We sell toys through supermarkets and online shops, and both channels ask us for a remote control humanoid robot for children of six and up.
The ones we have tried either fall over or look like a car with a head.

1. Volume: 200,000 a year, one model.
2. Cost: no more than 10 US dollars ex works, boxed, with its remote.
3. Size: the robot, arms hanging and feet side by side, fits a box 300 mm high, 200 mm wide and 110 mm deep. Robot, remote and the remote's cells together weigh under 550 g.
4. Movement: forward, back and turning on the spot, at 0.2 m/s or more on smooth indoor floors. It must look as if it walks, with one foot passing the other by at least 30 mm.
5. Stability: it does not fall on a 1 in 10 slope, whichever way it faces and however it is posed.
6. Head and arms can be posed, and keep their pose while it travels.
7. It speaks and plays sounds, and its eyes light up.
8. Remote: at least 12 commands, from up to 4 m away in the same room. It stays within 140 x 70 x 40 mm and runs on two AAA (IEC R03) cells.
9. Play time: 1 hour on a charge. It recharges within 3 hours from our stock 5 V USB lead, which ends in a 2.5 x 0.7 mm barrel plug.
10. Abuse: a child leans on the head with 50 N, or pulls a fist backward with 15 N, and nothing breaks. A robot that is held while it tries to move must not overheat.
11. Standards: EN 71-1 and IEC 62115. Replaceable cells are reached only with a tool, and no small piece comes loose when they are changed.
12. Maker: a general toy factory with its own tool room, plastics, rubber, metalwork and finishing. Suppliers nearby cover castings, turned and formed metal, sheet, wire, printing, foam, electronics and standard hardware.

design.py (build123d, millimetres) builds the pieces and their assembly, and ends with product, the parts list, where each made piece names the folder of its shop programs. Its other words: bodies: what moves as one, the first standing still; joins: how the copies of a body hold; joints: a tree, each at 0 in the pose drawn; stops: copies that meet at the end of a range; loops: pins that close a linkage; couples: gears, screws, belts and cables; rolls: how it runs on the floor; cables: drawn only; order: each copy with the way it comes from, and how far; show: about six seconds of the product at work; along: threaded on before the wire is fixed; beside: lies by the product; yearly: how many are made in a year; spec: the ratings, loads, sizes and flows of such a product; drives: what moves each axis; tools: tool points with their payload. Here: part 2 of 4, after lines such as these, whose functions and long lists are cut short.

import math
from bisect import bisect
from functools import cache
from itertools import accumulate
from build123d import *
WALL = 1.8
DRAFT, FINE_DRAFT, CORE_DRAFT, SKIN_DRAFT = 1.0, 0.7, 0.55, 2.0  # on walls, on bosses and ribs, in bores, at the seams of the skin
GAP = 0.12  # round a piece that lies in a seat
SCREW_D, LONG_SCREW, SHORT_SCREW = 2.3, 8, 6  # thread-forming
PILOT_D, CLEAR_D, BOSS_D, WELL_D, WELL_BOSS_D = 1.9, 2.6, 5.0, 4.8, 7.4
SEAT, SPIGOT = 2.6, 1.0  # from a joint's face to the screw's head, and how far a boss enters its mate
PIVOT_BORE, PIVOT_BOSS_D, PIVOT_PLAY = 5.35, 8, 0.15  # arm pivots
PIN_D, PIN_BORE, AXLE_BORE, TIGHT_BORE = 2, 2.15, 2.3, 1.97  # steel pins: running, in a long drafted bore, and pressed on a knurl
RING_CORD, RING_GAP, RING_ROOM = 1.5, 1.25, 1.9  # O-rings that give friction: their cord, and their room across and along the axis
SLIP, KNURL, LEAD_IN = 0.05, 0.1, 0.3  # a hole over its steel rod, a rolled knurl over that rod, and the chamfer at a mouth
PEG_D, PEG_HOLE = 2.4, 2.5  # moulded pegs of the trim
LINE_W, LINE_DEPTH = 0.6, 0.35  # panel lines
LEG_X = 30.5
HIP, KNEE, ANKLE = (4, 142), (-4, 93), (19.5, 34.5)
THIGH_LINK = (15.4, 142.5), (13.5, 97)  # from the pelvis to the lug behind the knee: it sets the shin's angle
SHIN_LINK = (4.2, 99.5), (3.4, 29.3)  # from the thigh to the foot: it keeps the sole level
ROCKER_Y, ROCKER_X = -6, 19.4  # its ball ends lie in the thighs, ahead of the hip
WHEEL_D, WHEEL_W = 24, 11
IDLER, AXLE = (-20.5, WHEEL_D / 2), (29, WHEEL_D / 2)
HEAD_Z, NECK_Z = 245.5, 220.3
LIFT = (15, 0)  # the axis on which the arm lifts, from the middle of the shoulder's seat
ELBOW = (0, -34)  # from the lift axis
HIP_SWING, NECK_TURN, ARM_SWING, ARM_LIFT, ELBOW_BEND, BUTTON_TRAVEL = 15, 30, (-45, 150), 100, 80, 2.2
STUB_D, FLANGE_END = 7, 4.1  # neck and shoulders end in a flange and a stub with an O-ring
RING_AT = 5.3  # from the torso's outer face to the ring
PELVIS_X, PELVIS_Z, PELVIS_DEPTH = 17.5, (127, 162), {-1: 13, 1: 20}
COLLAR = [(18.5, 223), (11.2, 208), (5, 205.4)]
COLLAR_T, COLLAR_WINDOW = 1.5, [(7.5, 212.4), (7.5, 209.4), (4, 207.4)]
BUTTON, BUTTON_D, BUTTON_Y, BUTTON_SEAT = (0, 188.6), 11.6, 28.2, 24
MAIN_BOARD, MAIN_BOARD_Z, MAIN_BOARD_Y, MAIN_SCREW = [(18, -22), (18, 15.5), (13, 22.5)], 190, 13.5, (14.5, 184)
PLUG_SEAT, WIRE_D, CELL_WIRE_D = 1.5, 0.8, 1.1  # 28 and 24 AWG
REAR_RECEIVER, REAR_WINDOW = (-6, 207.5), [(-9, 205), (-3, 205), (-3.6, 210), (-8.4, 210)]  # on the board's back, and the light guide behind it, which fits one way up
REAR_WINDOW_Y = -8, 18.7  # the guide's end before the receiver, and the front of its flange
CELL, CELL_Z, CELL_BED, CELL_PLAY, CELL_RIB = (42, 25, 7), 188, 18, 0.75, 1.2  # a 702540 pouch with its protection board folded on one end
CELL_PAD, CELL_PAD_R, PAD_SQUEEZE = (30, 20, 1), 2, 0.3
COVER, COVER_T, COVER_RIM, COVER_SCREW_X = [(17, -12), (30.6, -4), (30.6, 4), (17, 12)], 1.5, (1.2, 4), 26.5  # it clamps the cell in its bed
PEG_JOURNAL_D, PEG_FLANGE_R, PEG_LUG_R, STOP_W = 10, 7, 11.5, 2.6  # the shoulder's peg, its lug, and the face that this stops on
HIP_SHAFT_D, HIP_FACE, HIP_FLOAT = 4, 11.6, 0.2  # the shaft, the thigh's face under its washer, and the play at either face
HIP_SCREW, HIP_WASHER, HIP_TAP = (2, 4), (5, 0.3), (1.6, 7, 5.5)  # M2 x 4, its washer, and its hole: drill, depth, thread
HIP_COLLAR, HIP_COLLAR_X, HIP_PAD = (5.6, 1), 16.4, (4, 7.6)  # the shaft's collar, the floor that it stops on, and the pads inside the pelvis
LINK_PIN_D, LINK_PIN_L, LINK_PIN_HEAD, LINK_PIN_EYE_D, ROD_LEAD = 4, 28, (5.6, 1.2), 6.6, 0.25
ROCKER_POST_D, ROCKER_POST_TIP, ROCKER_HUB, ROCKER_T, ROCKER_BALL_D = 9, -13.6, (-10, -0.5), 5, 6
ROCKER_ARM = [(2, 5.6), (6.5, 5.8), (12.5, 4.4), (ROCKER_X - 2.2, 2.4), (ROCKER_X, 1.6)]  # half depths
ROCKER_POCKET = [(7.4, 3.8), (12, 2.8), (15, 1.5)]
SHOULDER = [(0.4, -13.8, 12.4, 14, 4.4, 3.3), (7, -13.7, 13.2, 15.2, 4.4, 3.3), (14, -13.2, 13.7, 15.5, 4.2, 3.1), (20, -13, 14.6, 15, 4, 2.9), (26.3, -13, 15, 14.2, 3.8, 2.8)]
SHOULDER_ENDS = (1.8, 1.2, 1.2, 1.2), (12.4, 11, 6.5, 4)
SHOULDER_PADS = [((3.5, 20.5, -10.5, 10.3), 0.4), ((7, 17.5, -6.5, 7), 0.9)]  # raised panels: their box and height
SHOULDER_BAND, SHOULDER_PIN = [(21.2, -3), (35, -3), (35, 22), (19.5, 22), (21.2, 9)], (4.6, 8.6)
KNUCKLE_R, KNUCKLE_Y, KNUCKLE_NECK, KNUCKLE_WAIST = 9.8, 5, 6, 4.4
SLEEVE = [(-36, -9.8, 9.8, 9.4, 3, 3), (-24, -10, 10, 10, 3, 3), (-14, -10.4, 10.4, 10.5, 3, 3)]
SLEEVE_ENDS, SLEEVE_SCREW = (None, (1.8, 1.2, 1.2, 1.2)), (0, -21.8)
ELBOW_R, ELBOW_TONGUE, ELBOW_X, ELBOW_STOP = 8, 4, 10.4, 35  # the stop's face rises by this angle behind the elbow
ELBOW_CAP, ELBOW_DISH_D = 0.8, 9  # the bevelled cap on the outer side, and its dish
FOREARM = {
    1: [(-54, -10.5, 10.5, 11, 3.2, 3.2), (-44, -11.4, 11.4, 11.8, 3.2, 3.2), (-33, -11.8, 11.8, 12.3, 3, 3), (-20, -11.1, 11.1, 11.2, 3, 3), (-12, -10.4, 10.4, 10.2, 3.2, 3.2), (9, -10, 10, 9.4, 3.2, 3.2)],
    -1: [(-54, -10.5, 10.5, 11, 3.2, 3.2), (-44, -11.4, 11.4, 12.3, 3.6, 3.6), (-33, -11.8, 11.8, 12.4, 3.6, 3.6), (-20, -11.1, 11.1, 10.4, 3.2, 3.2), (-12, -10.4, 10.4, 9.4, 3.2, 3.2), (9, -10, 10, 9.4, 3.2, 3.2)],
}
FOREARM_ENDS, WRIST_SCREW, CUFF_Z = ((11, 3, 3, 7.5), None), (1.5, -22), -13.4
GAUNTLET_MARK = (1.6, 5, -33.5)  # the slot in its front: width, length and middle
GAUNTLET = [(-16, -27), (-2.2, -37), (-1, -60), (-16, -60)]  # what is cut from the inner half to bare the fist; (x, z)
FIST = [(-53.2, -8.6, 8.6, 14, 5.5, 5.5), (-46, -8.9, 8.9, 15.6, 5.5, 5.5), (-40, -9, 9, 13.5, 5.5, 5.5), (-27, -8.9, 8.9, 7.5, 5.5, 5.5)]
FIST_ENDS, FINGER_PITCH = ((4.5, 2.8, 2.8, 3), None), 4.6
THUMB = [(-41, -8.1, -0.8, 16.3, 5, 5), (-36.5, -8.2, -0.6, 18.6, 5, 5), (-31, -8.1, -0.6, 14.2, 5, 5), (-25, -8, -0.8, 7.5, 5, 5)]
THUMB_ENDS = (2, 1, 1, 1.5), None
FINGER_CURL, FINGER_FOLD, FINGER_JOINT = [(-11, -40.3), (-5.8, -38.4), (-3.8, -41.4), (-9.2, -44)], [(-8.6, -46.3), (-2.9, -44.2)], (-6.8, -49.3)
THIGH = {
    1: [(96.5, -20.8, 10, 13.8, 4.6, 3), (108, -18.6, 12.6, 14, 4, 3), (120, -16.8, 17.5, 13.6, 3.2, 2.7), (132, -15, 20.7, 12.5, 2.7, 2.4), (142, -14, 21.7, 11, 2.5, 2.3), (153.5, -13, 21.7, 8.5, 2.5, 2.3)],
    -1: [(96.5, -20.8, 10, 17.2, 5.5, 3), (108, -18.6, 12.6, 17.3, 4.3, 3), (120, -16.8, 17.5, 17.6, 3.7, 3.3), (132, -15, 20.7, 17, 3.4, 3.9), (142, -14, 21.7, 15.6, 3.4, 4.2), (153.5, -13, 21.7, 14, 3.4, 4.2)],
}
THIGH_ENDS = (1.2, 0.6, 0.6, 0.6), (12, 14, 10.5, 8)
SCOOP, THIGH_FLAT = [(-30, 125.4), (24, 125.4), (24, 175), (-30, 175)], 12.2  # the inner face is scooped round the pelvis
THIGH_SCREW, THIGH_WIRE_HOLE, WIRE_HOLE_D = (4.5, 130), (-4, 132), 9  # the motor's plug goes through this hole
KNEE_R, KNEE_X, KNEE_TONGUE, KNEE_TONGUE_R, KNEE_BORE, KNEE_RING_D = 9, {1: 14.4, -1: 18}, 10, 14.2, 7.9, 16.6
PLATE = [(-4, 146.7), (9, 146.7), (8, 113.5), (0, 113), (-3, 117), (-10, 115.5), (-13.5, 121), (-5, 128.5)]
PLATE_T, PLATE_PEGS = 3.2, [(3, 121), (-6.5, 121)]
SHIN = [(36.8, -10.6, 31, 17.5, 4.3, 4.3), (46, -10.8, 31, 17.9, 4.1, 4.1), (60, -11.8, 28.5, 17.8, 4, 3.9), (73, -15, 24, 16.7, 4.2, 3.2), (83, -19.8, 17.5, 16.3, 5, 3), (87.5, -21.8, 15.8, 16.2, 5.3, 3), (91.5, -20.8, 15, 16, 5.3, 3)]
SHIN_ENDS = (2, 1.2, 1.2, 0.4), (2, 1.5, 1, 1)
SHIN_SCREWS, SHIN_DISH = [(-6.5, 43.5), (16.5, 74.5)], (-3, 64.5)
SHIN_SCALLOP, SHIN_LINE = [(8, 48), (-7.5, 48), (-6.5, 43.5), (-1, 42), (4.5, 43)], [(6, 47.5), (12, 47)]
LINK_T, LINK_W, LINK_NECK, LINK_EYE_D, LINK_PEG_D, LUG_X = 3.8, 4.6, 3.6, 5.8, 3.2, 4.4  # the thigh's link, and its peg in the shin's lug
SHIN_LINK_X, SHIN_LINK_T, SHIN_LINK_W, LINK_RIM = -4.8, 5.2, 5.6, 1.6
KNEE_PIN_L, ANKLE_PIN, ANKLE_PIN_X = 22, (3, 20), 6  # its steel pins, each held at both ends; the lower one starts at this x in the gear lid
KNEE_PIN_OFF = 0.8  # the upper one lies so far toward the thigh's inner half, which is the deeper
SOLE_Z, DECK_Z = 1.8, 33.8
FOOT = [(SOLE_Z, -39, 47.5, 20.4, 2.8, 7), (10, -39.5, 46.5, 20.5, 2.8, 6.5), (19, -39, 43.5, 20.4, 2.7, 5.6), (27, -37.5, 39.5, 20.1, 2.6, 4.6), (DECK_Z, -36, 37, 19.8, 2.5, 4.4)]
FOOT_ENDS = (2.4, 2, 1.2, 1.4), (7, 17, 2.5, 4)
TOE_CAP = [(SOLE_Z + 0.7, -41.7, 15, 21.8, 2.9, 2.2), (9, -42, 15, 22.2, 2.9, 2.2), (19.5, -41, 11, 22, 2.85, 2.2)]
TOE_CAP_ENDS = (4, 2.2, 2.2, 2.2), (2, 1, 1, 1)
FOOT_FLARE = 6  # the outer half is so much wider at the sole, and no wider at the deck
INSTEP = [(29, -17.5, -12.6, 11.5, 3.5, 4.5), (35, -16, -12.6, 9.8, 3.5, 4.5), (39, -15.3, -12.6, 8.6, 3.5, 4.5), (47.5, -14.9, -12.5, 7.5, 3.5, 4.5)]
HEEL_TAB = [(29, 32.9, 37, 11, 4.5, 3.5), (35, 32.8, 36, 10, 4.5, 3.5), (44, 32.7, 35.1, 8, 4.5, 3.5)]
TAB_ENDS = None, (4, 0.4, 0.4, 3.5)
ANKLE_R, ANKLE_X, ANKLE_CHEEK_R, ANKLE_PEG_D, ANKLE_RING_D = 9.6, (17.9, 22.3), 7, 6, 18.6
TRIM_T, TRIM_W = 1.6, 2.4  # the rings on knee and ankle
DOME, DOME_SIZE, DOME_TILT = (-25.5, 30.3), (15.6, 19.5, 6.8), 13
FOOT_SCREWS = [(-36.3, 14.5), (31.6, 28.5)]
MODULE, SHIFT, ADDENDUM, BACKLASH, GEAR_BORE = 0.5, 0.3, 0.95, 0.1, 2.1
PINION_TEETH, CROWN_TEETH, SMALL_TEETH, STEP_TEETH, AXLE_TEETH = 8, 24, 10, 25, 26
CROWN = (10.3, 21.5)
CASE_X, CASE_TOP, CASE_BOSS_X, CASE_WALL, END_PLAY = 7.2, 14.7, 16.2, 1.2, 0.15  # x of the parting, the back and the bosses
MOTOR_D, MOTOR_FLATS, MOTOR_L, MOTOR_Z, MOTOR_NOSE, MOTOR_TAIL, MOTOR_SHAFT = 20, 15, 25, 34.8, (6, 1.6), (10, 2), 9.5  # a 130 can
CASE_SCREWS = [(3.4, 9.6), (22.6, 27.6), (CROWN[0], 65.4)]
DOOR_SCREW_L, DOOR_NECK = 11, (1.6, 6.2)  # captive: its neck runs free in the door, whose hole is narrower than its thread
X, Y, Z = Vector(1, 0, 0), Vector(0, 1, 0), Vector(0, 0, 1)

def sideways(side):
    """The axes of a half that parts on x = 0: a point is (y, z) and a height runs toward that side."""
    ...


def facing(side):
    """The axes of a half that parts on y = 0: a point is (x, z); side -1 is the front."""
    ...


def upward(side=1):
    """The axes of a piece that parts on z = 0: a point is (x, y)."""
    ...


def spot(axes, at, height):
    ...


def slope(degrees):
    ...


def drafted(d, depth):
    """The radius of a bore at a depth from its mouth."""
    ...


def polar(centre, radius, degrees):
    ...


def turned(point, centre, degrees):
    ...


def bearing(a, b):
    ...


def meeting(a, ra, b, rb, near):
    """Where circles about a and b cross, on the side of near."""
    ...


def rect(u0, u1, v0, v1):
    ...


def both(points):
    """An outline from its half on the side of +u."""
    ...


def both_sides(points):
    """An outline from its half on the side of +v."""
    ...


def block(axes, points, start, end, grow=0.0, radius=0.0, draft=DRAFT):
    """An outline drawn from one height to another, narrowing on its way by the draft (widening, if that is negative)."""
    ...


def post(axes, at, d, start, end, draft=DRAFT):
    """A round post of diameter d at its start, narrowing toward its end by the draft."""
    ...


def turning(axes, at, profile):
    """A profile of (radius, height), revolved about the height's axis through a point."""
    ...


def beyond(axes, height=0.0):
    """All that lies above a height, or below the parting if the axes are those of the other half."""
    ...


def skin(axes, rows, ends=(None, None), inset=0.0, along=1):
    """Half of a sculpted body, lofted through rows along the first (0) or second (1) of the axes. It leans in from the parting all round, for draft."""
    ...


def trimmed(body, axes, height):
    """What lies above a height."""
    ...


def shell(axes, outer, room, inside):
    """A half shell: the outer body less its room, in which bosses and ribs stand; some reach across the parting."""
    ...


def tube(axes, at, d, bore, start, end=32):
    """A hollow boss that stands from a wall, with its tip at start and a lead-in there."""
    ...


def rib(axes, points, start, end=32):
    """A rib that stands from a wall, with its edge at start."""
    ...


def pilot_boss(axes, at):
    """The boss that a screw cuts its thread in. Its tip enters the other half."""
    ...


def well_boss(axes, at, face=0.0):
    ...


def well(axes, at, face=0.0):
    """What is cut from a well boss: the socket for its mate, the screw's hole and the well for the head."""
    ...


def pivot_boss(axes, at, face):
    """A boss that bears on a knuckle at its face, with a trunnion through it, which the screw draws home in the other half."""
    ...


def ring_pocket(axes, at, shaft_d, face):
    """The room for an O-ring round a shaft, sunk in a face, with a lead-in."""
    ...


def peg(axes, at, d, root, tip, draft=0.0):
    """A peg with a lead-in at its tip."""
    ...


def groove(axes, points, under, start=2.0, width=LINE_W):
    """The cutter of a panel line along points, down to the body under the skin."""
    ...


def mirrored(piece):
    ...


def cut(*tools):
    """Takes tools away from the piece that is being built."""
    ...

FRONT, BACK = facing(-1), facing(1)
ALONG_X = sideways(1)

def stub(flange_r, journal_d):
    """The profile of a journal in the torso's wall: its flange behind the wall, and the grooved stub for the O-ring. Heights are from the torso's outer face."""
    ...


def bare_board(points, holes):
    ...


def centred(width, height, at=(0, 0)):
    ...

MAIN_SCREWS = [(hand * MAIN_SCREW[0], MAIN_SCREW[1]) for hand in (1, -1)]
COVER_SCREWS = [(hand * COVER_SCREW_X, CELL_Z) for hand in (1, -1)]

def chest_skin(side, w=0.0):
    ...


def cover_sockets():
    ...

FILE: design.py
@cache
def make_cell_cover():
    """Along z from the face that its pad is stuck on. Two sockets locate it on the torso's bosses, and its rim keeps it stiff."""
    axes, (rim, high) = upward(), COVER_RIM
    with BuildPart() as cover:
        add(block(axes, both(COVER), 0, high, radius=3))
        cut(block(axes, both(COVER), high, COVER_T, -rim - high * slope(DRAFT), 3))
        add([post(axes, (x, 0), WELL_BOSS_D, 0, -1) for x, _ in COVER_SCREWS])
        cut(*cover_sockets(), *(post(axes, (x, 0), CLEAR_D, 0, COVER_T, 0) for x, _ in COVER_SCREWS))
    return cover.part


@cache
def make_collar_window():
    """Red, and clear to infrared; it is cemented in its seat."""
    with BuildPart() as collar:
        add(chest_skin(-1, 0.05) & block(FRONT, both(COLLAR), 7.2, 30, 0.05, 1.5, FINE_DRAFT))
        cut(chest_skin(-1, COLLAR_T - 0.06), block(FRONT, rect(-30, 30, NECK_Z, NECK_Z + 9), 0, 30, draft=-FINE_DRAFT))
    return collar.part


@cache
def make_rear_window():
    """Red, and clear to infrared: it guides light from the torso's back to the receiver on the board's back. Its flange is cemented behind the wall."""
    end, flange = REAR_WINDOW_Y
    with BuildPart() as window:
        add(chest_skin(1, WALL + 0.08) & block(BACK, REAR_WINDOW, flange, 30, 1.5, 1, FINE_DRAFT))
        add(chest_skin(1) & block(BACK, REAR_WINDOW, flange + 0.7, 30, 0, 1, FINE_DRAFT))
        add(block(BACK, REAR_WINDOW, flange + 0.3, end, 0, 1, CORE_DRAFT))
    return window.part


SWITCH, PLUNGER = (5.8, 5.8, 5.5), (3, 2, 10)  # a 5.8 mm self-locking push switch: its case, and its plunger up to its tip


@cache
def make_power_button():
    """Along z from the seat of its flange; its socket is pressed on the switch's plunger."""
    r, top = BUTTON_D / 2, BUTTON_Y - BUTTON_SEAT
    mouth, tip = MAIN_BOARD_Y + SWITCH[2] + BUTTON_TRAVEL - BUTTON_SEAT, MAIN_BOARD_Y + PLUNGER[2] - BUTTON_SEAT
    with BuildPart() as button:
        add(turning(upward(), (0, 0), [(0, top), (r - 1.9, top - 0.25), (r - 1.6, top - 0.6), (r - 1.3, top - 0.3), (r - 0.6, top - 0.4), (r - 0.1, top - 1.1), (r, 0), (r + 1.1, 0), (r + 1.05, -1), (r - 1.2, -1), (r - 1.3, top - 1.8), (0, top - 1.6)]))
        add(block(upward(), centred(PLUNGER[0] + 2.2, PLUNGER[1] + 2.2), top - 1.5, mouth, radius=1))
        cut(block(upward(), centred(PLUNGER[0] - 0.06, PLUNGER[1] - 0.06), mouth, tip, draft=0), block(upward(), centred(PLUNGER[0] - 1, PLUNGER[1] - 0.6), tip, top - 1.6))
    return button.part


@cache
def make_power_switch():
    with BuildPart() as case:
        add(block(upward(), centred(*SWITCH[:2]), 0, SWITCH[2], draft=0))
        cut(block(upward(), centred(*PLUNGER[:2]), 0.8, SWITCH[2], 0.05, draft=0))
    return case.part


@cache
def make_switch_plunger():
    with BuildPart() as plunger:
        add(block(upward(), centred(*PLUNGER[:2]), 0.8 + BUTTON_TRAVEL, PLUNGER[2], draft=0))
    return plunger.part


@cache
def make_charging_socket():
    """Upright on the board, for a barrel plug of 2.5 x 0.7."""
    with BuildPart() as socket:
        add(block(upward(), centred(5, 5), 0, 8, draft=0))
        cut(tube(upward(), (0, 0), 2.7, 0.65, 8.1, 1))
    return socket.part


@cache
def make_infrared_receiver():
    """It lies on the board and looks along z."""
    with BuildPart() as receiver:
        add(block(upward(), centred(5, 4), 0, 2.2, draft=0))
        add(post(upward(), (0, 0), 3.4, 2.2, 3.8, 20))
    return receiver.part


def plug_section(series, poles, end, grow=0.0):
    """The rib keys it."""
    pitch, margin, depth, *_ = series
    half, back = (poles - 1) * pitch / 2 + margin - 0.55, depth / 2 - 0.6
    return block(upward(), both([(half, back), (half, -back), (0.5, -back), (0.5, -back - 0.7)]), PLUG_SEAT, end, grow, draft=0)


@cache
def make_socket(series, poles):
    pitch, margin, depth, high, _ = series
    with BuildPart() as socket:
        add(block(upward(), centred((poles - 1) * pitch + 2 * margin, depth), 0, high, draft=0))
        cut(plug_section(series, poles, high, -0.02))
    return socket.part


@cache
def make_plug(series, poles):
    pitch, margin, depth, _, top = series
    with BuildPart() as plug:
        add(plug_section(series, poles, top))
        add(block(upward(), centred((poles - 1) * pitch + 2 * margin - 0.1, depth - 1.2), top - 1, top, draft=0))
    return plug.part


def on_main_board(at):
    return at[0], at[1] - MAIN_BOARD_Z


@cache
def make_main_board():
    return bare_board(both(MAIN_BOARD), [(on_main_board(at), CLEAR_D) for at in MAIN_SCREWS])


@cache
def make_lithium_cell():
    with BuildPart() as cell:
        Box(*CELL, align=(Align.CENTER, Align.CENTER, Align.MIN))
        fillet(cell.edges().filter_by(Axis.X), 1.5)
    return cell.part


@cache
def make_cell_pad():
    """Foam, self-adhesive on both faces."""
    with BuildPart() as pad:
        add(block(upward(), centred(*CELL_PAD[:2]), 0, CELL_PAD[2], radius=CELL_PAD_R, draft=0))
    return pad.part


@cache
def make_rocker():
    """About its pivot, which runs along y. One ball rises as the other falls, so the thighs swing against each other. The arms are H sections."""
    (near, far), half = (y - ROCKER_Y for y in ROCKER_HUB), ROCKER_T / 2
    bore = ROCKER_POST_D / 2 + 0.05
    with BuildPart() as rocker:
        for hand in (1, -1):
            add(Solid.make_sphere(ROCKER_BALL_D / 2, Plane((hand * ROCKER_X, 0, 0), z_dir=Y)) & block(BACK, centred(60, 20), -half, half, draft=0))
        for axes, length in ((FRONT, -near), (BACK, far)):
            add(post(axes, (0, 0), ROCKER_POST_D + 3.5, 0, length, CORE_DRAFT))
            add(block(axes, both(both_sides(ROCKER_ARM)), 0, half - 0.1))
            cut(turning(axes, (0, 0), [(0, 0), (bore, 0), (bore + 0.05, length - LEAD_IN), (bore + 0.05 + LEAD_IN, length), (0, length)]))
        for axes, hand in ((axes, hand) for axes in (FRONT, BACK) for hand in (1, -1)):
            cut(block(axes, [(hand * x, z) for x, z in both_sides(ROCKER_POCKET)], half, 0.8, radius=0.6), post(axes, (hand * ROCKER_X, 0), 1.8, half, 0.8))
    return rocker.part


def steel_rod(d, length):
    """Along z, about its middle, with a lead-in at each end."""
    with BuildPart() as rod:
        Cylinder(d / 2, length)
        chamfer(rod.edges().filter_by(GeomType.CIRCLE), ROD_LEAD)
    return rod.part


HIP_END = LEG_X + HIP_FACE + HIP_FLOAT


HIP_KNURL = PELVIS_X - HIP_PAD[0], HIP_COLLAR_X


def hip_shaft_profile():
    """(radius, z): the knurl lies under the collar, so it enters the first wall only, and last."""
    r, lead, (collar, thick), (start, seat) = HIP_SHAFT_D / 2, ROD_LEAD, HIP_COLLAR, HIP_KNURL
    middle = [(r, start - 0.4), (r + KNURL / 2, start), (r + KNURL / 2, seat), (collar / 2, seat), (collar / 2, seat + thick), (r, seat + thick)]
    return [(0, -HIP_END), (r - lead, -HIP_END), (r, lead - HIP_END), *middle, (r, HIP_END - lead), (r - lead, HIP_END), (0, HIP_END)]


@cache
def make_hip_shaft():
    """Hardened, and tapped at both ends. A screw and a washer keep each leg on."""
    (drill, depth, thread), r = HIP_TAP, HIP_SCREW[0] / 2
    with BuildPart() as shaft:
        add(turning(upward(), (0, 0), hip_shaft_profile()))
        for end in (1, -1):
            cut(turning(upward(end), (0, 0), [(0, HIP_END), (r, HIP_END), (r, HIP_END - thread), (drill / 2, HIP_END - thread), (drill / 2, HIP_END - depth + 0.5), (0, HIP_END - depth)]))
    return shaft.part


def link_pin_profile():
    """(radius, z) from under its head."""
    r, (head, thick) = LINK_PIN_D / 2, LINK_PIN_HEAD
    knurl = [(r, -LINK_T - 0.4), (r + KNURL / 2, -LINK_T), (r + KNURL / 2, 0)]
    return [(0, -LINK_PIN_L), (r - 0.6, -LINK_PIN_L), (r, 1 - LINK_PIN_L), *knurl, (head / 2, 0), (head / 2, thick - 0.3), (head / 2 - 0.3, thick), (0, thick)]


@cache
def make_link_pin():
    """Pressed into the thigh's link up to its head. It stands out of the closed thigh, so it is seen and gripped as it enters the pelvis."""
    with BuildPart() as pin:
        add(turning(upward(), (0, 0), link_pin_profile()))
    return pin.part


@cache
def make_dowel(length, d=PIN_D):
    """ISO 2338, from z = 0."""
    with BuildPart() as dowel:
        Cylinder(d / 2, length, align=(Align.CENTER, Align.CENTER, Align.MIN))
        chamfer(dowel.edges().filter_by(GeomType.CIRCLE), d / 10)
    return dowel.part


@cache
def make_hip_washer():
    """ISO 7089, from z = 0."""
    with BuildPart() as washer:
        Cylinder(HIP_WASHER[0] / 2, HIP_WASHER[1], align=(Align.CENTER, Align.CENTER, Align.MIN))
        Hole(HIP_SCREW[0] / 2 + 0.1)
    return washer.part


@cache
def make_hip_screw():
    """ISO 7045. It is put in with thread locker, as the thigh turns under its washer."""
    d, length = HIP_SCREW
    with BuildPart() as screw:
        add(turning(upward(), (0, 0), [(0, -length), (d / 2, -length), (d / 2, 0), (d, 0), (d, 1), (0.65 * d, 1.6), (0, 1.6)]))
        for size in ((2, 0.5), (0.5, 2)):
            cut(block(upward(), centred(*size), 0.6, 2, draft=0))
    return screw.part


@cache
def make_ring(bore):
    with BuildPart() as ring:
        Torus((bore + RING_CORD) / 2, RING_CORD / 2)
    return ring.part


def pan_screw(shank):
    with BuildPart() as screw:
        add(turning(upward(), (0, 0), [*shank, (2.2, 0), (2.2, 1.1), (1.45, 1.9), (0, 1.9)]))
        for size in ((2.4, 0.55), (0.55, 2.4)):
            cut(block(upward(), centred(*size), 0.8, 2, draft=0))
    return screw.part


@cache
def make_screw(length):
    r = SCREW_D / 2
    return pan_screw([(0, -length), (0.25, -length), (r, 1.85 - length), (r, 0)])


@cache
def make_door_screw():
    """Blunt, with a neck between head and thread."""
    r, end, (neck, length) = SCREW_D / 2, -DOOR_SCREW_L, DOOR_NECK
    return pan_screw([(0, end), (neck / 2, end), (r, end + 0.5), (r, -length), (neck / 2, -length), (neck / 2, 0)])


# ================================================================ arms: the left one, hanging along -z; the right mirrors it
@cache
def shoulder_skin(side, w=0.0):
    return skin(facing(side), SHOULDER, SHOULDER_ENDS, w, along=0)


def shoulder_slot(side):
    """The knuckle's neck swings in this, from hanging to fully lifted."""
    x, z = LIFT
    edge = [turned((x + KNUCKLE_NECK, z + h), LIFT, ARM_LIFT) for h in (-20, 0)]
    return block(facing(side), [(x - KNUCKLE_NECK, z), (x - KNUCKLE_NECK, z - 20), (x + 22, z - 20), *edge], -0.1, KNUCKLE_Y + 0.25, draft=FINE_DRAFT)


def peg_bore():
    return turning(ALONG_X, (0, 0), [(0, -9), (2, -9), (2, -1.6), (3.4, -1.4), (3.4, 3), (0, 3)])


def shoulder_half(side, inside):
    axes = facing(side)
    journal = turning(ALONG_X, (0, 0), [(0, 1.2), (PEG_JOURNAL_D / 2, 1.2), *stub(PEG_FLANGE_R, PEG_JOURNAL_D)[1:], (0, -RING_AT - 2.1)])
    lug = turning(ALONG_X, (0, 0), [(PEG_FLANGE_R - 1, -WALL - 0.35), (PEG_LUG_R, -WALL - 0.4), (PEG_LUG_R, 0.05 - FLANGE_END), (PEG_FLANGE_R - 1, -FLANGE_END)])
    lug &= block(ALONG_X, [(0, 0), polar((0, 0), 18, 90 + ARM_SWING[1]), polar((0, 0), 18, ARM_SWING[0])], -5, 0, draft=0)  # its faces lie flat on the stops
    with BuildPart() as outside:
        add(shoulder_skin(side))
        for box, high in SHOULDER_PADS:
            add(shoulder_skin(side, -high) & block(axes, rect(*box), 8, 18, radius=3.5, draft=4))
        add(shoulder_skin(side, -0.6) & block(axes, SHOULDER_BAND, 0, 18, radius=2, draft=2))
        add(trimmed(journal + lug, axes, 0))
    with BuildPart() as half:
        add(shell(axes, outside.part - shoulder_slot(side), shoulder_skin(side, WALL), inside))
        cut(peg_bore())
    return half.part


@cache
def make_left_shoulder_front():
    r = PEG_D / 2
    pin = turning(FRONT, SHOULDER_PIN, [(0, -2.5), (r - 0.4, -2.5), (r - 0.1, -2.1), (r - 0.1, 0), (r + 0.5, 0), (r + 0.7, 16), (0, 16)])
    with BuildPart() as front:
        add(shoulder_half(-1, [pin]))
        add(pivot_boss(FRONT, LIFT, KNUCKLE_Y) - (beyond(FRONT, 6) - shoulder_skin(-1, WALL / 2)))
    return front.part


@cache
def make_left_shoulder_rear():
    with BuildPart() as rear:
        add(shoulder_half(1, [tube(BACK, SHOULDER_PIN, PEG_D + 2.2, PEG_D, 0)]))
        add(well_boss(BACK, LIFT, KNUCKLE_Y) & shoulder_skin(1, WALL / 2))
        cut(well(BACK, LIFT, KNUCKLE_Y))
    return rear.part


def make_right_shoulder_front():
    return mirrored(make_left_shoulder_front())


def make_right_shoulder_rear():
    return mirrored(make_left_shoulder_rear())


@cache
def make_knuckle():
    """About the lift axis, along y. Its T is caught under the upper arm's top wall."""
    top, face, hub = SLEEVE[-1][0], KNUCKLE_Y - PIVOT_PLAY, PIVOT_BOSS_D / 2 + 1.2
    neck = both([(KNUCKLE_NECK, 0), (KNUCKLE_NECK, top), (KNUCKLE_WAIST, top), (KNUCKLE_WAIST, top - WALL - 0.15), (KNUCKLE_NECK, top - WALL - 0.15), (KNUCKLE_NECK, top - WALL - 1.9)])
    with BuildPart() as knuckle:
        for axes in (FRONT, BACK):
            add(post(axes, (0, 0), 2 * KNUCKLE_R, 0, KNUCKLE_Y, FINE_DRAFT))
            add(block(axes, neck, 0, KNUCKLE_Y, draft=FINE_DRAFT))
            cut(turning(axes, (0, 0), [(0, KNUCKLE_Y), (0, face), (hub, face), (hub + 0.1, 0.9), (KNUCKLE_R - 1.7, 0.9), (KNUCKLE_R - 1.6, KNUCKLE_Y)]))
            cut(block(axes, rect(1.5 - KNUCKLE_WAIST, KNUCKLE_WAIST - 1.5, top - WALL - 0.4, -KNUCKLE_R - 0.2), KNUCKLE_Y, 0.9, radius=0.8))
            cut(turning(axes, (0, 0), [(0, 0), (PIVOT_BORE / 2, 0), (PIVOT_BORE / 2 + 0.05, face - 0.3), (PIVOT_BORE / 2 + 0.35, face), (0, face)]))
        cut(ring_pocket(FRONT, (0, 0), BOSS_D, face))
    return knuckle.part


@cache
def sleeve_body(side, w=0.0):
    axes = sideways(side)
    with BuildPart() as sleeve:
        add(skin(axes, SLEEVE, SLEEVE_ENDS, w))
        cut(block(axes, [polar(ELBOW, 30, ELBOW_STOP), ELBOW, polar(ELBOW, 30, 180 - ELBOW_STOP), (-25, -60), (25, -60)], -0.1, 15, w, draft=-FINE_DRAFT))
        add(post(axes, ELBOW, 2 * (ELBOW_R - w), 0, ELBOW_TONGUE + 1))
        cut(post(axes, ELBOW, 2 * (ELBOW_R + 0.3 + w), ELBOW_TONGUE - w, 15, -DRAFT))
    return sleeve.part


def knuckle_notch(side):
    top = SLEEVE[-1][0]
    return block(sideways(side), rect(-KNUCKLE_Y - 0.1, KNUCKLE_Y + 0.1, top - WALL - 1, top + 1), -0.1, KNUCKLE_WAIST + 0.05, draft=FINE_DRAFT)


def elbow_bore(side):
    """With a spot face for the forearm's boss."""
    r, face, spot_r = PIVOT_BORE / 2, ELBOW_TONGUE - PIVOT_PLAY, PIVOT_BOSS_D / 2 + 0.6
    return turning(sideways(side), ELBOW, [(0, -0.1), (r, -0.1), (r + 0.05, face), (spot_r, face), (spot_r, face + 0.5), (0, face + 0.5)])


def sleeve_half(side, boss):
    axes = sideways(side)
    with BuildPart() as half:
        add(shell(axes, sleeve_body(side), sleeve_body(side, WALL), [boss, post(axes, ELBOW, PIVOT_BOSS_D + 2, -0.1, 5, -DRAFT)]))
        cut(knuckle_notch(side), elbow_bore(side))
    return half.part


@cache
def make_upper_arm_outer():
    """The same in front and behind, so that it serves both arms."""
    with BuildPart() as outer:
        add(sleeve_half(1, pilot_boss(ALONG_X, SLEEVE_SCREW)))
        cut(ring_pocket(ALONG_X, ELBOW, BOSS_D, ELBOW_TONGUE - PIVOT_PLAY))
    return outer.part


@cache
def make_upper_arm_inner():
    with BuildPart() as inner:
        add(sleeve_half(-1, well_boss(sideways(-1), SLEEVE_SCREW)))
        cut(well(sideways(-1), SLEEVE_SCREW))
    return inner.part


@cache
def forearm_skin(side, w=0.0):
    return skin(sideways(side), FOREARM[side], FOREARM_ENDS, w)


@cache
def fist_skin(w=0.0):
    return skin(sideways(-1), FIST, FIST_ENDS, w)


@cache
def forearm_body(side, w=0.0):
    """About the elbow. Its top is cut back to the faces that meet the upper arm when it is straight and fully bent."""
    axes, elbow = sideways(side), (0, 0)
    with BuildPart() as forearm:
        add(forearm_skin(side, w))
        cut(block(axes, [polar(elbow, 30, 180 - ELBOW_STOP + ELBOW_BEND), elbow, polar(elbow, 30, ELBOW_STOP), (25, 30), (-25, 30)], -0.1, 15, w, draft=-FINE_DRAFT))
        add(post(axes, elbow, 2 * (ELBOW_R - w), 0, ELBOW_X - w))
        if side < 0:
            cut(block(BACK, GAUNTLET, -15, 15, w, draft=0))
            add(fist_skin(w))
            add(skin(axes, THUMB, THUMB_ENDS, w))
    return forearm.part


def elbow_notch(side):
    """Room for the upper arm's tongue."""
    return post(sideways(side), (0, 0), 2 * ELBOW_R + 0.7, -0.1, ELBOW_TONGUE + 0.25)


def finger_marks():
    """The hollow that the forefinger curls round, its fold and its joint, on the fist's front."""
    under = fist_skin(0.7)
    return [block(FRONT, FINGER_CURL, 5, 15, radius=1, draft=-DRAFT) - under, groove(FRONT, FINGER_FOLD, under, 5, 1), post(FRONT, FINGER_JOINT, 3.4, 5, 15, -DRAFT) - under]


def gauntlet_mark(side):
    """Half of the slot that lies on the seam."""
    wide, long, z = GAUNTLET_MARK
    return block(FRONT, centred(wide, long, (0, z)), 8, 15, radius=wide / 2, draft=0) - forearm_skin(side, 0.45)


def forearm_half(side, boss):
    axes = sideways(side)
    under = fist_skin(0.7) if side < 0 else forearm_skin(side, 0.5)
    with BuildPart() as half:
        add(shell(axes, forearm_body(side) - elbow_notch(side), forearm_body(side, WALL), [boss]))
        cut(block(axes, centred(30, LINE_W, (0, CUFF_Z)), -0.1, 15, draft=0) - forearm_skin(side, LINE_DEPTH), gauntlet_mark(side))
        fingers = [rect(k * FINGER_PITCH - 0.4, k * FINGER_PITCH + 0.4, -60, -42 if side < 0 else -48) for k in (-1, 0, 1)]
        cut(*(block(axes, gap, -0.1 if side > 0 else 2, 20, draft=-CORE_DRAFT) - under for gap in fingers))
    return half.part


@cache
def make_left_forearm_outer():
    with BuildPart() as outer:
        add(forearm_half(1, pilot_boss(ALONG_X, WRIST_SCREW)))
        add(trimmed(pivot_boss(ALONG_X, (0, 0), ELBOW_TONGUE), sideways(-1), WALL / 2 - ELBOW_X))
        r, top, dish = ELBOW_R - 0.25, ELBOW_X + ELBOW_CAP, ELBOW_DISH_D / 2
        add(turning(ALONG_X, (0, 0), [(0, ELBOW_X), (r, ELBOW_X), (r - 1.5, top), (dish + 0.6, top), (dish, ELBOW_X + 0.2), (0, ELBOW_X + 0.4)]))
    return outer.part


@cache
def make_left_forearm_inner():
    axes = sideways(-1)
    with BuildPart() as inner:
        add(forearm_half(-1, well_boss(axes, WRIST_SCREW)))
        add(post(axes, (0, 0), PIVOT_BOSS_D, ELBOW_TONGUE, ELBOW_X - WALL / 2, -FINE_DRAFT))
        cut(well(axes, WRIST_SCREW), well(axes, (0, 0), ELBOW_TONGUE), *finger_marks())
    return inner.part


def make_right_forearm_outer():
    return mirrored(make_left_forearm_outer())


def make_right_forearm_inner():
    return mirrored(make_left_forearm_inner())


# ================================================================ legs: x from the leg's seam, y and z as it stands
SHIN_LINK_FACE = SHIN_LINK_T / 2 - SHIN_LINK_X
KNEE_PIN_FACE = SHIN_LINK_FACE + 0.15  # the thigh's bosses, on either side of the shin link's hub
BALL_SLOT = centred(ROCKER_BALL_D + 1.2, ROCKER_BALL_D + 0.2, (ROCKER_Y - 0.15, HIP[1]))
BALL_RIM = THIGH_FLAT - WALL - 1.5  # the slot's rim inside the thigh


def trim_hub(axes, at, d, face):
    """The dished hub that a trim ring is cemented on."""
    r, top = d / 2 - TRIM_W - 0.06, face + TRIM_T - 0.1
    return turning(axes, at, [(0, face - 0.5), (r, face - 0.5), (r, top - 0.3), (r - 0.3, top), (r - 1.1, top), (r - 2.4, top - 0.6), (0, top - 0.8)])


@cache
def thigh_skin(side, w=0.0):
    return skin(sideways(side), THIGH[side], THIGH_ENDS, w)


@cache
def thigh_body(side, w=0.0):
    axes = sideways(side)
    with BuildPart() as thigh:
        add(thigh_skin(side, w))
        if side < 0:
            cut(block(axes, SCOOP, THIGH_FLAT - w, 19, w / 3, 16, -55))
        add(post(axes, KNEE, 2 * (KNEE_R - w), 0, KNEE_X[side] - w))
    return thigh.part


def thigh_notches(side):
    """Room for the shin's tongue, which steps round the knee pin's boss, for the shin link's hub, and for the lug and the link behind the knee."""
    axes, (y, z) = sideways(side), KNEE
    front, back = y - KNEE_TONGUE_R - 0.45, y + KNEE_R + 2
    return [
        block(axes, [(front, z - 12), (back, z - 12), (back, z + 4), (y + 6.6, z + 4), (y + 5.2, z + 6.5), (front, z + 6.5)], -0.1, KNEE_TONGUE + 0.25),
        block(axes, rect(y + 4, back + 0.5, z, z + 9), -0.1, KNEE_PIN_FACE),
        block(axes, [(y + KNEE_R, z), (25, z), (25, 128), (10, 128), (y + KNEE_R, 120)], -0.1, LINK_T / 2 + 1),
        block(axes, rect(y + KNEE_R, 25, z, THIGH_LINK[1][1] + 6.5), -0.1, LUG_X + 0.5),
    ]


def knee_pin_seat(side):
    """A blind hole, closed all round, as the shin's link both pushes and pulls on the pin."""
    d, face, floor = PIN_D + 0.1, KNEE_PIN_FACE, KNEE_PIN_L / 2 - side * KNEE_PIN_OFF + END_PLAY
    return turning(sideways(side), SHIN_LINK[0], [(0, face), (d / 2 + LEAD_IN, face), (d / 2, face + LEAD_IN), (drafted(d, floor - face), floor), (0, floor)])


def thigh_half(side, inside):
    axes = sideways(side)
    inside = [*inside, post(axes, HIP, HIP_SHAFT_D + 3.4, -0.1, 16, -FINE_DRAFT), post(axes, SHIN_LINK[0], BOSS_D, KNEE_PIN_FACE, 32, -FINE_DRAFT)]
    with BuildPart() as half:
        add(shell(axes, thigh_body(side) - thigh_notches(side), thigh_body(side, WALL), inside))
        cut(knee_pin_seat(side))
    return half.part


HIP_THRUST = LEG_X - PELVIS_X - HIP_FLOAT  # the thigh's face toward the pelvis


def hip_bore(side):
    return post(sideways(side), HIP, HIP_SHAFT_D + 0.4, -0.2, HIP_FACE + 0.1, CORE_DRAFT)


def plate_holes():
    return [post(ALONG_X, at, PEG_HOLE, 9, 20, 0) for at in PLATE_PEGS]


@cache
def make_left_thigh_outer():
    r, journal = BOSS_D / 2, KNEE_BORE / 2 - GAP
    knee = turning(ALONG_X, KNEE, [(PILOT_D / 2, -SPIGOT), (r, -SPIGOT), (r + 0.1, KNEE_TONGUE - 3), (journal - 0.4, KNEE_TONGUE - 2.9), (journal - 0.07, KNEE_TONGUE - 2.4), (journal, KNEE_X[1] - 1), (drafted(PILOT_D, KNEE_X[1]), KNEE_X[1] - 1)])
    with BuildPart() as outer:
        add(thigh_half(1, [pilot_boss(ALONG_X, THIGH_SCREW)]))
        add([knee, trim_hub(ALONG_X, KNEE, KNEE_RING_D, KNEE_X[1])])
        add(post(ALONG_X, HIP, 7, HIP_FACE - 1.5, HIP_FACE, 5))  # the washer's seat
        cut(hip_bore(1), *plate_holes(), post(ALONG_X, turned(THIGH_LINK[0], HIP, HIP_SWING), LINK_PIN_EYE_D + 1, -0.1, LINK_T / 2 + LINK_PIN_HEAD[1] + 0.3, 10))  # room for the link's eye at the stop
    return outer.part


def hip_slots():
    """In the inner face: the arc for the link's pin, whose ends stop the swing, the slot for the rocker's ball with its lead-in, and the wires' hole."""
    axes, pin, start, half = sideways(-1), THIGH_LINK[0], THIGH_FLAT - WALL - 0.5, LINK_PIN_D / 2 + 0.15
    radius, mid = math.dist(HIP, pin), bearing(HIP, pin)
    reach, tip = (HIP_SWING + math.degrees(d / radius) for d in (-0.15, LINK_PIN_D / 2))
    arcs = [[(radius + s * half, s * a) for a in (-reach, 0, reach)] for s in (1, -1)] + [[(radius + half, s * reach), (radius, s * tip), (radius - half, s * reach)] for s in (1, -1)]
    arc = Wire([Edge.make_three_point_arc(*(spot(axes, polar(HIP, r, mid + a), start) for r, a in points)) for points in arcs])
    ball = [block(axes, BALL_SLOT, BALL_RIM - 0.5, 18, radius=1.4, draft=0), block(axes, BALL_SLOT, THIGH_FLAT - 0.5, THIGH_FLAT + 0.2, radius=1.4, draft=-45)]
    return [Solid.extrude(Face(arc), axes[2] * 8), *ball, post(axes, THIGH_WIRE_HOLE, WIRE_HOLE_D, start, 18, -DRAFT)]


@cache
def make_left_thigh_inner():
    axes, top = sideways(-1), KNEE_X[-1]
    with BuildPart() as inner:
        add(thigh_half(-1, [well_boss(axes, THIGH_SCREW), block(axes, BALL_SLOT, BALL_RIM, 16, 1.2, 1.4, -FINE_DRAFT)]))
        add(post(axes, KNEE, WELL_BOSS_D, 0, top - 1, -FINE_DRAFT))
        add(post(axes, HIP, HIP_SHAFT_D + 5.2, THIGH_FLAT - 0.5, HIP_THRUST, 5))
        cut(ring_pocket(axes, HIP, HIP_SHAFT_D, HIP_THRUST), hip_bore(-1), *hip_slots(), well(axes, THIGH_SCREW), well(axes, KNEE))
        cut(turning(axes, KNEE, [(4, top + 0.1), (4.4, top - 0.5), (6.2, top - 0.5), (6.8, top + 0.1)]))
    return inner.part


def make_right_thigh_outer():
    return mirrored(make_left_thigh_outer())


def make_right_thigh_inner():
    return mirrored(make_left_thigh_inner())


def washer_room():
    return post(ALONG_X, HIP, 7.8, 5, HIP_FACE + HIP_FLOAT + HIP_WASHER[1] + 0.3)


@cache
def make_left_thigh_plate():
    """The hip's screw is reached through its hole, and the washer stays caught behind it."""
    with BuildPart() as plate:
        add(thigh_skin(1, 1.2 - PLATE_T) & block(ALONG_X, PLATE, 5, 20, 0.5, 2.5, 3))
        add(thigh_skin(1, -PLATE_T) & block(ALONG_X, PLATE, 5, 20, -0.1, 2.5, 3))
        cut(thigh_skin(1, -0.06), washer_room(), post(ALONG_X, HIP, 4.6, 5, 20))
        for at in PLATE_PEGS:
            add(peg(ALONG_X, at, PEG_D, 15, 10.5))
    return plate.part


def make_right_thigh_plate():
    return mirrored(make_left_thigh_plate())


def trim_ring(d):
    """Along z from its seat."""
    r, t = d / 2, TRIM_T
    with BuildPart() as ring:
        with BuildSketch(Plane.XZ):
            Polygon((r - TRIM_W, 0), (r, 0), (r - 0.05, t - 0.4), (r - 0.4, t), (r - TRIM_W, t), align=None)
        revolve(axis=Axis.Z)
    return ring.part


@cache
def make_knee_ring():
    return trim_ring(KNEE_RING_D)


@cache
def make_ankle_ring():
    return trim_ring(ANKLE_RING_D)


def along_link(ends, places):
    """An outline from (distance from the upper eye, width)."""
    heading = bearing(*ends)
    return [polar(polar(ends[0], u, heading), v, heading + 90) for u, v in both_sides([(u, wide / 2) for u, wide in places])]

def link(ends, thick, widths, eyes, pocket=()):
    """A link that parts on x = 0. Each eye is (outside, bore, how far it reaches toward -x and +x), with a lead-in at both mouths."""
    with BuildPart() as bar:
        for side in (1, -1):
            axes = sideways(side)
            add(block(axes, along_link(ends, widths), 0, thick / 2))
            for at, (d, bore, *reach) in zip(ends, eyes):
                face = reach[side > 0]
                r = bore / 2 + face * slope(CORE_DRAFT) * (face > LINK_T / 2)
                add(post(axes, at, d, 0, face, FINE_DRAFT))
                cut(turning(axes, at, [(0, 0), (bore / 2, 0), (r, face - LEAD_IN), (r + LEAD_IN, face), (0, face)]))
            if pocket:
                cut(block(axes, along_link(ends, pocket), thick / 2, LINK_RIM / 2, radius=1))
    return bar.part


@cache
def make_thigh_link():
    half, length = LINK_T / 2, math.dist(*THIGH_LINK)
    widths = [(0, LINK_NECK), (12, LINK_W), (length - 12, LINK_W), (length, LINK_NECK)]
    return link(THIGH_LINK, LINK_T, widths, [(LINK_PIN_EYE_D, LINK_PIN_D + SLIP, half, half), (LINK_EYE_D, LINK_PEG_D + 0.2, half, half)])


@cache
def make_shin_link():
    """It runs beside the motor; its long hubs keep it there."""
    half, length, lid = SHIN_LINK_T / 2, math.dist(*SHIN_LINK), CASE_X - MOTOR_FLATS / 2 - CASE_WALL - 0.3
    widths = [(0, LINK_NECK), (11, LINK_NECK + 0.2), (20, SHIN_LINK_W), (length - 10, SHIN_LINK_W), (length, LINK_W)]
    pocket = [(u, SHIN_LINK_W - 2 * LINK_RIM) for u in (19, length - 6)]
    eyes = [(LINK_EYE_D, PIN_BORE, half, SHIN_LINK_FACE - SHIN_LINK_X), (ANKLE_PIN[0] + 2 * LINK_RIM + 0.4, ANKLE_PIN[0] + 0.15, half, lid - SHIN_LINK_X)]
    return link(SHIN_LINK, SHIN_LINK_T, widths, eyes, pocket)


@cache
def shin_skin(side, w=0.0):
    return skin(sideways(side), SHIN, SHIN_ENDS, w)


@cache
def shin_body(side, w=0.0):
    axes, (y, z) = sideways(side), KNEE
    with BuildPart() as shin:
        add(shin_skin(side, w))
        add(post(axes, KNEE, 2 * (KNEE_TONGUE_R - w), 0, KNEE_TONGUE + 1) & block(axes, [(y - 20, z - 9), (y - 20, z + 7), (y + 2, z + 7), (y + 6, z + 3), (y + 6, z - 9)], -0.1, 12, -w))
        cut(post(axes, KNEE, 2 * (KNEE_R + 0.35 + w), KNEE_TONGUE - w, 25, -DRAFT), block(axes, rect(y - 20, y + 10, SHIN[-1][0] + 0.2 - w, z + 15), KNEE_TONGUE - w, 25, draft=-DRAFT))
        add(post(axes, ANKLE, 2 * (ANKLE_CHEEK_R - w), 0, ANKLE_X[0] - 0.2 - w))
    return shin.part


def shin_notches(side):
    """The drive stands up into the shin; the wires and the shin's link leave at its top, and the thigh's link lies in the lug."""
    axes, (y, z), low = sideways(side), KNEE, SHIN[0][0]
    return [
        block(axes, [(-2.6, low + 2.4), (23, low + 2.4), (23, low - 0.3), (28, low - 0.3), (28, 20), (-2.6, 20)], -0.1, CASE_TOP + 0.9),
        block(axes, rect(y - 10, y - 5, z + 4, z + 9), -0.1, 3),
        block(axes, rect(y + 5, y + 12, z - 4.5, z + 4.5), -0.1, SHIN_LINK_FACE + 0.5),
        block(axes, centred(9, 9, (THIGH_LINK[1][0], THIGH_LINK[1][1] + 1.5)), -0.1, LINK_T / 2 + 0.2),
    ]


def shin_holes(side):
    axes = sideways(side)
    holes = [post(axes, KNEE, KNEE_BORE, KNEE_TONGUE - WALL - 0.3, 12, -DRAFT), post(axes, ANKLE, ANKLE_PEG_D + 0.25, CASE_TOP, 20, -DRAFT)]
    return holes + [post(axes, THIGH_LINK[1], LINK_PEG_D + 0.1, LINK_T / 2, LUG_X + 0.1, 0)] * (side < 0)


def shin_half(side, inner):
    """The half toward +x (1) or -x (-1); the screws go in from the inner one."""
    axes, (y, z) = sideways(side), THIGH_LINK[1]
    with BuildPart() as outside:
        add(shin_body(side))
        add(block(axes, [(y - 3, z - 8.5, 0.3), (y - 3, z + 3), (y + 3.2, z + 3), (y + 3.2, z - 14, 1), (y + 1, z - 14.5, 0.3)], 0, LUG_X, radius=2.8))
    inside = [(well_boss if inner else pilot_boss)(axes, at) for at in SHIN_SCREWS]
    if not inner:  # the lower boss is tied to the front wall
        low = SHIN_SCREWS[0]
        inside.append(block(axes, centred(9.2, BOSS_D + 0.2, (low[0] - 2, low[1])), -0.1, 32, radius=2.4, draft=-FINE_DRAFT) - post(axes, low, 3.4, -1, 33, 0))
    with BuildPart() as half:
        add(shell(axes, outside.part, shin_body(side, WALL), inside))
        cut(*shin_notches(side), *shin_holes(side))
        if side > 0:
            add(peg(axes, (y, z), LINK_PEG_D + 0.03, LUG_X - 1, 0.4 - LUG_X, CORE_DRAFT))
        if inner:
            cut(*(well(axes, at) for at in SHIN_SCREWS))
        else:
            cut(post(axes, SHIN_DISH, 10, 12, 20, -20) - shin_skin(side, 0.45), block(axes, SHIN_SCALLOP, 10, 20, -1, 4, -10) - shin_skin(side, 0.45))
            cut(groove(axes, SHIN_LINE, shin_skin(side, LINE_DEPTH), 10))
    return half.part


@cache
def make_left_shin_outer():
    return shin_half(1, False)


@cache
def make_left_shin_inner():
    return shin_half(-1, True)


@cache
def make_right_shin_outer():
    return shin_half(-1, False)


@cache
def make_right_shin_inner():
    return shin_half(1, True)


DOME_PLACE = Pos(0, *DOME) * Rot(DOME_TILT, 0, 0)
DOME_LUG = (DOME_SIZE[0] + 4.4, 8, 1.2)


@cache
def foot_body(side, inner, w=0.0):
    axes, flare = sideways(side), 0 if inner else FOOT_FLARE / (DECK_Z - SOLE_Z)
    with BuildPart() as foot:
        for rows, ends in ((FOOT, FOOT_ENDS), (TOE_CAP, TOE_CAP_ENDS)):
            add(skin(axes, [(z, front, back, wide + flare * (DECK_Z - z), *fullness) for z, front, back, wide, *fullness in rows], ends, w))
        if not w:
            add(skin(axes, INSTEP, TAB_ENDS))
            add(skin(axes, HEEL_TAB, TAB_ENDS))
        add(post(axes, ANKLE, 2 * (ANKLE_R - w), 0, ANKLE_X[1] - w))
    return foot.part


def foot_notches(side):
    """Openings for the wheels, the drive and the dome, and room for the shin's cheeks."""
    axes, (y, z) = sideways(side), ANKLE
    with BuildPart() as dome_hole:
        with BuildSketch(Plane.XY.offset(-DOME_LUG[2] - 0.1)):
            Ellipse(DOME_SIZE[0] / 2 + GAP, DOME_SIZE[1] / 2 + GAP)
        extrude(amount=8)
    return [
        *(block(axes, rect(at[0] - 9.8, at[0] + 9.8, 0, SOLE_Z + WALL + 1.2), -0.1, WHEEL_W / 2 + 0.6) for at in (IDLER, AXLE)),
        block(axes, rect(-2.2, y + 4, DECK_Z - 2.4, DECK_Z + 1), -0.1, CASE_TOP + 0.4),
        block(axes, rect(y - 11.5, y + 11.5, DECK_Z + 0.1, z + 12), -0.1, ANKLE_X[0]),
        post(axes, ANKLE, 2 * ANKLE_CHEEK_R + 1.2, -0.1, ANKLE_X[0]),
        block(axes, rect(y - 11, y + 9, z - 11, DECK_Z - WALL - 0.4), -0.1, CASE_TOP + 0.4),
        DOME_PLACE * dome_hole.part,
    ]


def dome_pocket(side):
    wide, long, thick = DOME_LUG
    return DOME_PLACE * block(sideways(side), rect(-long / 2, long / 2, -thick, 0), 5, wide / 2 + 0.2, GAP, draft=0)


def foot_half(side, inner):
    """Both feet take the same drive, with its gears toward +x."""
    axes, mount, clear = sideways(side), CASE_SCREWS[0], WHEEL_W / 2 + 0.3
    inside = [(well_boss if inner else pilot_boss)(axes, at) for at in FOOT_SCREWS]
    inside.append(tube(axes, IDLER, BOSS_D, AXLE_BORE, clear))
    _, long, thick = DOME_LUG  # the dome's lug lies in a pocket under the deck
    inside.append(DOME_PLACE * rib(axes, rect(-long / 2 - 1.3, long / 2 + 1.3, -thick - 1.3, 2.5), DOME_SIZE[0] / 2 + 0.3))
    if side > 0:
        inside += [tube(axes, at, BOSS_D + 2.4, BOSS_D + 0.15, CASE_TOP + 0.05) for at in (mount, AXLE)]
    else:
        r, face, floor, (y, z) = ANKLE_PIN[0] / 2 + 0.1, SHIN_LINK_FACE + 0.15, ANKLE_PIN[1] - ANKLE_PIN_X + 0.3, SHIN_LINK[1]
        inside += [tube(axes, AXLE, BOSS_D, AXLE_BORE, clear), tube(axes, mount, WELL_D + 2, WELL_D, CASE_WALL - CASE_X + 0.05)]
        inside.append(turning(axes, (y, z), [(r + 0.5, face), (r + 1.5, face), (r + 1.7, 26), (0.9, 26), (1, floor), (r - 0.06, floor), (r, face + 0.5)]))
        inside.append(rib(axes, rect(y - 0.7, y + 0.7, mount[1] + 3, z - r - 0.8), face + 0.3))  # the seat of the link's pin, and the web that carries its load
    with BuildPart() as half:
        add(shell(axes, foot_body(side, inner) - foot_notches(side), foot_body(side, inner, WALL), inside))
        cut(dome_pocket(side))
        add(turning(axes, ANKLE, [(ANKLE_PEG_D / 2 - 1.4, CASE_TOP + 1), (ANKLE_PEG_D / 2 - 0.3, CASE_TOP + 1), (ANKLE_PEG_D / 2 - 0.03, CASE_TOP + 1.3), (ANKLE_PEG_D / 2, ANKLE_X[0]), (ANKLE_PEG_D / 2 + 0.9, ANKLE_X[0]), (ANKLE_PEG_D / 2 + 0.95, ANKLE_X[1] - 1), (ANKLE_PEG_D / 2 - 1.5, ANKLE_X[1] - 1)]))
        if inner:
            top = ANKLE_X[1]
            cut(*(well(axes, at) for at in FOOT_SCREWS), turning(axes, ANKLE, [(0, top + 0.1), (0, top - 0.5), (5.8, top - 0.5), (6.6, top + 0.1)]))
        else:
            add(trim_hub(axes, ANKLE, ANKLE_RING_D, ANKLE_X[1]))
    return half.part


@cache
def make_left_foot_outer():
    return foot_half(1, False)


@cache
def make_left_foot_inner():
    return foot_half(-1, True)


@cache
def make_right_foot_outer():
    return foot_half(-1, False)


@cache
def make_right_foot_inner():
    return foot_half(1, True)


def dome_body(w=0.0):
    wide, long, high = DOME_SIZE
    r, top = wide / 2 - w, high - w
    with BuildPart() as dome:
        with BuildSketch(Plane.XZ):
            with BuildLine():
                Polyline((0, top), (0, -DOME_LUG[2] - w), (r, -DOME_LUG[2] - w), (r - 0.06, 2.2 - w / 2))
                ThreePointArc((r - 0.06, 2.2 - w / 2), (r * 0.55, top - (top - 2.2 + w / 2) * 0.26), (0, top))
            make_face()
        revolve(axis=Axis.Z)
        scale(by=(1, (long / 2 - w) / r, 1), about=(0, 0, 0))
    return dome.part


@cache
def make_toe_dome():
    """A lug on each side is caught in the foot's halves."""
    with BuildPart() as dome:
        add(dome_body())
        add(block(upward(), centred(*DOME_LUG[:2]), -DOME_LUG[2], 0, radius=1))
        cut(dome_body(1.3))
    return dome.part


# ================================================================ the drive: motor, pinion, crown gear, two step gears, axle gear, wheel
STEP_CENTRES, AXLE_CENTRES = (MODULE * (SMALL_TEETH + n) / 2 for n in (STEP_TEETH, AXLE_TEETH))
STEP_1 = meeting(CROWN, STEP_CENTRES, AXLE, 15.4, (13, 13))
STEP_2 = meeting(STEP_1, STEP_CENTRES, AXLE, AXLE_CENTRES, (21, 17))
GEAR_X = CASE_X + END_PLAY, CASE_TOP - CASE_WALL - END_PLAY  # the gears run between these
GEAR_STEP, GEAR_W, LAST_W = 1.6, 1.45, 2.65  # the three meshes lie side by side; the last, which carries most, is widest
CROWN_X = CASE_X - MODULE * PINION_TEETH / 2  # the crown's pitch plane
CROWN_BACK = CROWN_X - 2
GEAR_PINS = {CROWN: (0.95, 14), STEP_1: (6.1, 8), STEP_2: (7.3, 8)}  # the x at which each starts, and its length
PINION_SPAN = MOTOR_SHAFT - 4.2, MOTOR_SHAFT - 0.2  # from the motor's face


def teeth(count, shift, start, end):
    """Involute teeth of 20 degrees about z, with a tooth on +x."""
    pitch = MODULE * count / 2
    base, root, tip = pitch * math.cos(math.radians(20)), pitch - MODULE * (1.2 - shift), pitch + MODULE * (ADDENDUM + shift)
    thick = MODULE * (math.pi / 2 + 2 * shift * slope(20)) - BACKLASH / 2

    def half(radius):
        angle = math.acos(min(base / radius, 1))
        return math.degrees(thick / (2 * pitch) + slope(20) - math.radians(20) - math.tan(angle) + angle)

    low, edges = max(root, base), []
    for k in range(count):
        def at(radius, way, k=k):
            return (*polar((0, 0), radius, 360 * k / count + way * half(radius)), start)

        for way in (-1, 1):
            edges.append(Edge.make_three_point_arc(*(at(r, way) for r in (low, (low + tip) / 2, tip))))
            edges += [Edge.make_line(at(root, way), at(low, way))] if root < low else []
        edges += [Edge.make_line(at(tip, -1), at(tip, 1)), Edge.make_line(at(root, 1), at(root, -1, k + 1))]
    return Solid.extrude(Face(Wire(edges)), (0, 0, end - start))


def bore(d, start, end, draft=0.0):
    """A hole along z, with a lead-in at its start."""
    lead = math.copysign(0.25, end - start)
    return turning(upward(), (0, 0), [(0, start), (d / 2 + 0.25, start), (d / 2, start + lead), (d / 2 + abs(end - start) * slope(draft), end), (0, end)])


@cache
def make_pinion():
    """Pressed on the motor's knurled shaft."""
    length = PINION_SPAN[1] - PINION_SPAN[0]
    with BuildPart() as pinion:
        add(teeth(PINION_TEETH, 0.25, 0, length))
        cut(post(upward(), (0, 0), TIGHT_BORE, 0, length, 0))
    return pinion.part


@cache
def make_crown_gear():
    """Along z from its back. Its face teeth take the pinion, and its own pinion drives the first step gear."""
    pitch, r = CROWN_X - CROWN_BACK, MODULE * CROWN_TEETH / 2
    floor, tip, mesh, top = pitch - 0.75, pitch + 0.3, GEAR_X[0] - 0.3 - CROWN_BACK, GEAR_X[1] - CROWN_BACK
    tooth = Solid.make_loft([Wire.make_polygon([(x, -wide, floor - 0.1), (x, wide, floor - 0.1), (x, narrow, tip), (x, -narrow, tip)]) for x, wide, narrow in ((r - 0.2, 0.46, 0.15), (r + 0.8, 0.6, 0.11))], ruled=True)
    with BuildPart() as crown:
        add(post(upward(), (0, 0), 2 * r + 1.8, floor, 0))
        with PolarLocations(0, CROWN_TEETH):
            add(tooth)
        add(post(upward(), (0, 0), 6.4, floor, mesh))
        add(teeth(SMALL_TEETH, SHIFT, mesh, mesh + GEAR_W + 0.6))
        add(post(upward(), (0, 0), 4.05, mesh, top, FINE_DRAFT))
        cut(bore(GEAR_BORE, 0, top, CORE_DRAFT))
    return crown.part


@cache
def make_step_gear():
    length = GEAR_X[1] - GEAR_X[0] - GEAR_STEP
    with BuildPart() as gear:
        add(teeth(STEP_TEETH, -SHIFT, 0, GEAR_W))
        add(teeth(SMALL_TEETH, SHIFT, GEAR_W, length))
        cut(bore(GEAR_BORE, 0, length))
    return gear.part


@cache
def make_axle_gear():
    """Along z from its toothed end. It is pressed on the axle's knurl."""
    length = GEAR_X[1] - GEAR_X[0]
    with BuildPart() as gear:
        add(teeth(AXLE_TEETH, -SHIFT, 0, LAST_W))
        add(post(upward(), (0, 0), 4.1, LAST_W, length))
        cut(bore(TIGHT_BORE, 0, length))
    return gear.part


def case_outline(chamber=False):
    """(y, z) of the gear case, or of its part round the gears."""
    y, r, top = CROWN[0], MOTOR_D / 2 + 0.1 + CASE_WALL, MOTOR_Z if chamber else MOTOR_Z + MOTOR_L + MOTOR_TAIL[1] + 1.3
    low, back = AXLE[1] - 8.25, AXLE[0] + 8.25
    return [(y - 8, low, 7), (back, low, 8), (back, 20, 8), (y + r + 2, 25.6, 4), (y + r, 28, 3), (y + r, top, 1.5), (y - r, top, 1.5), (y - r, 26, 3), (y - 8, 21, 4)]
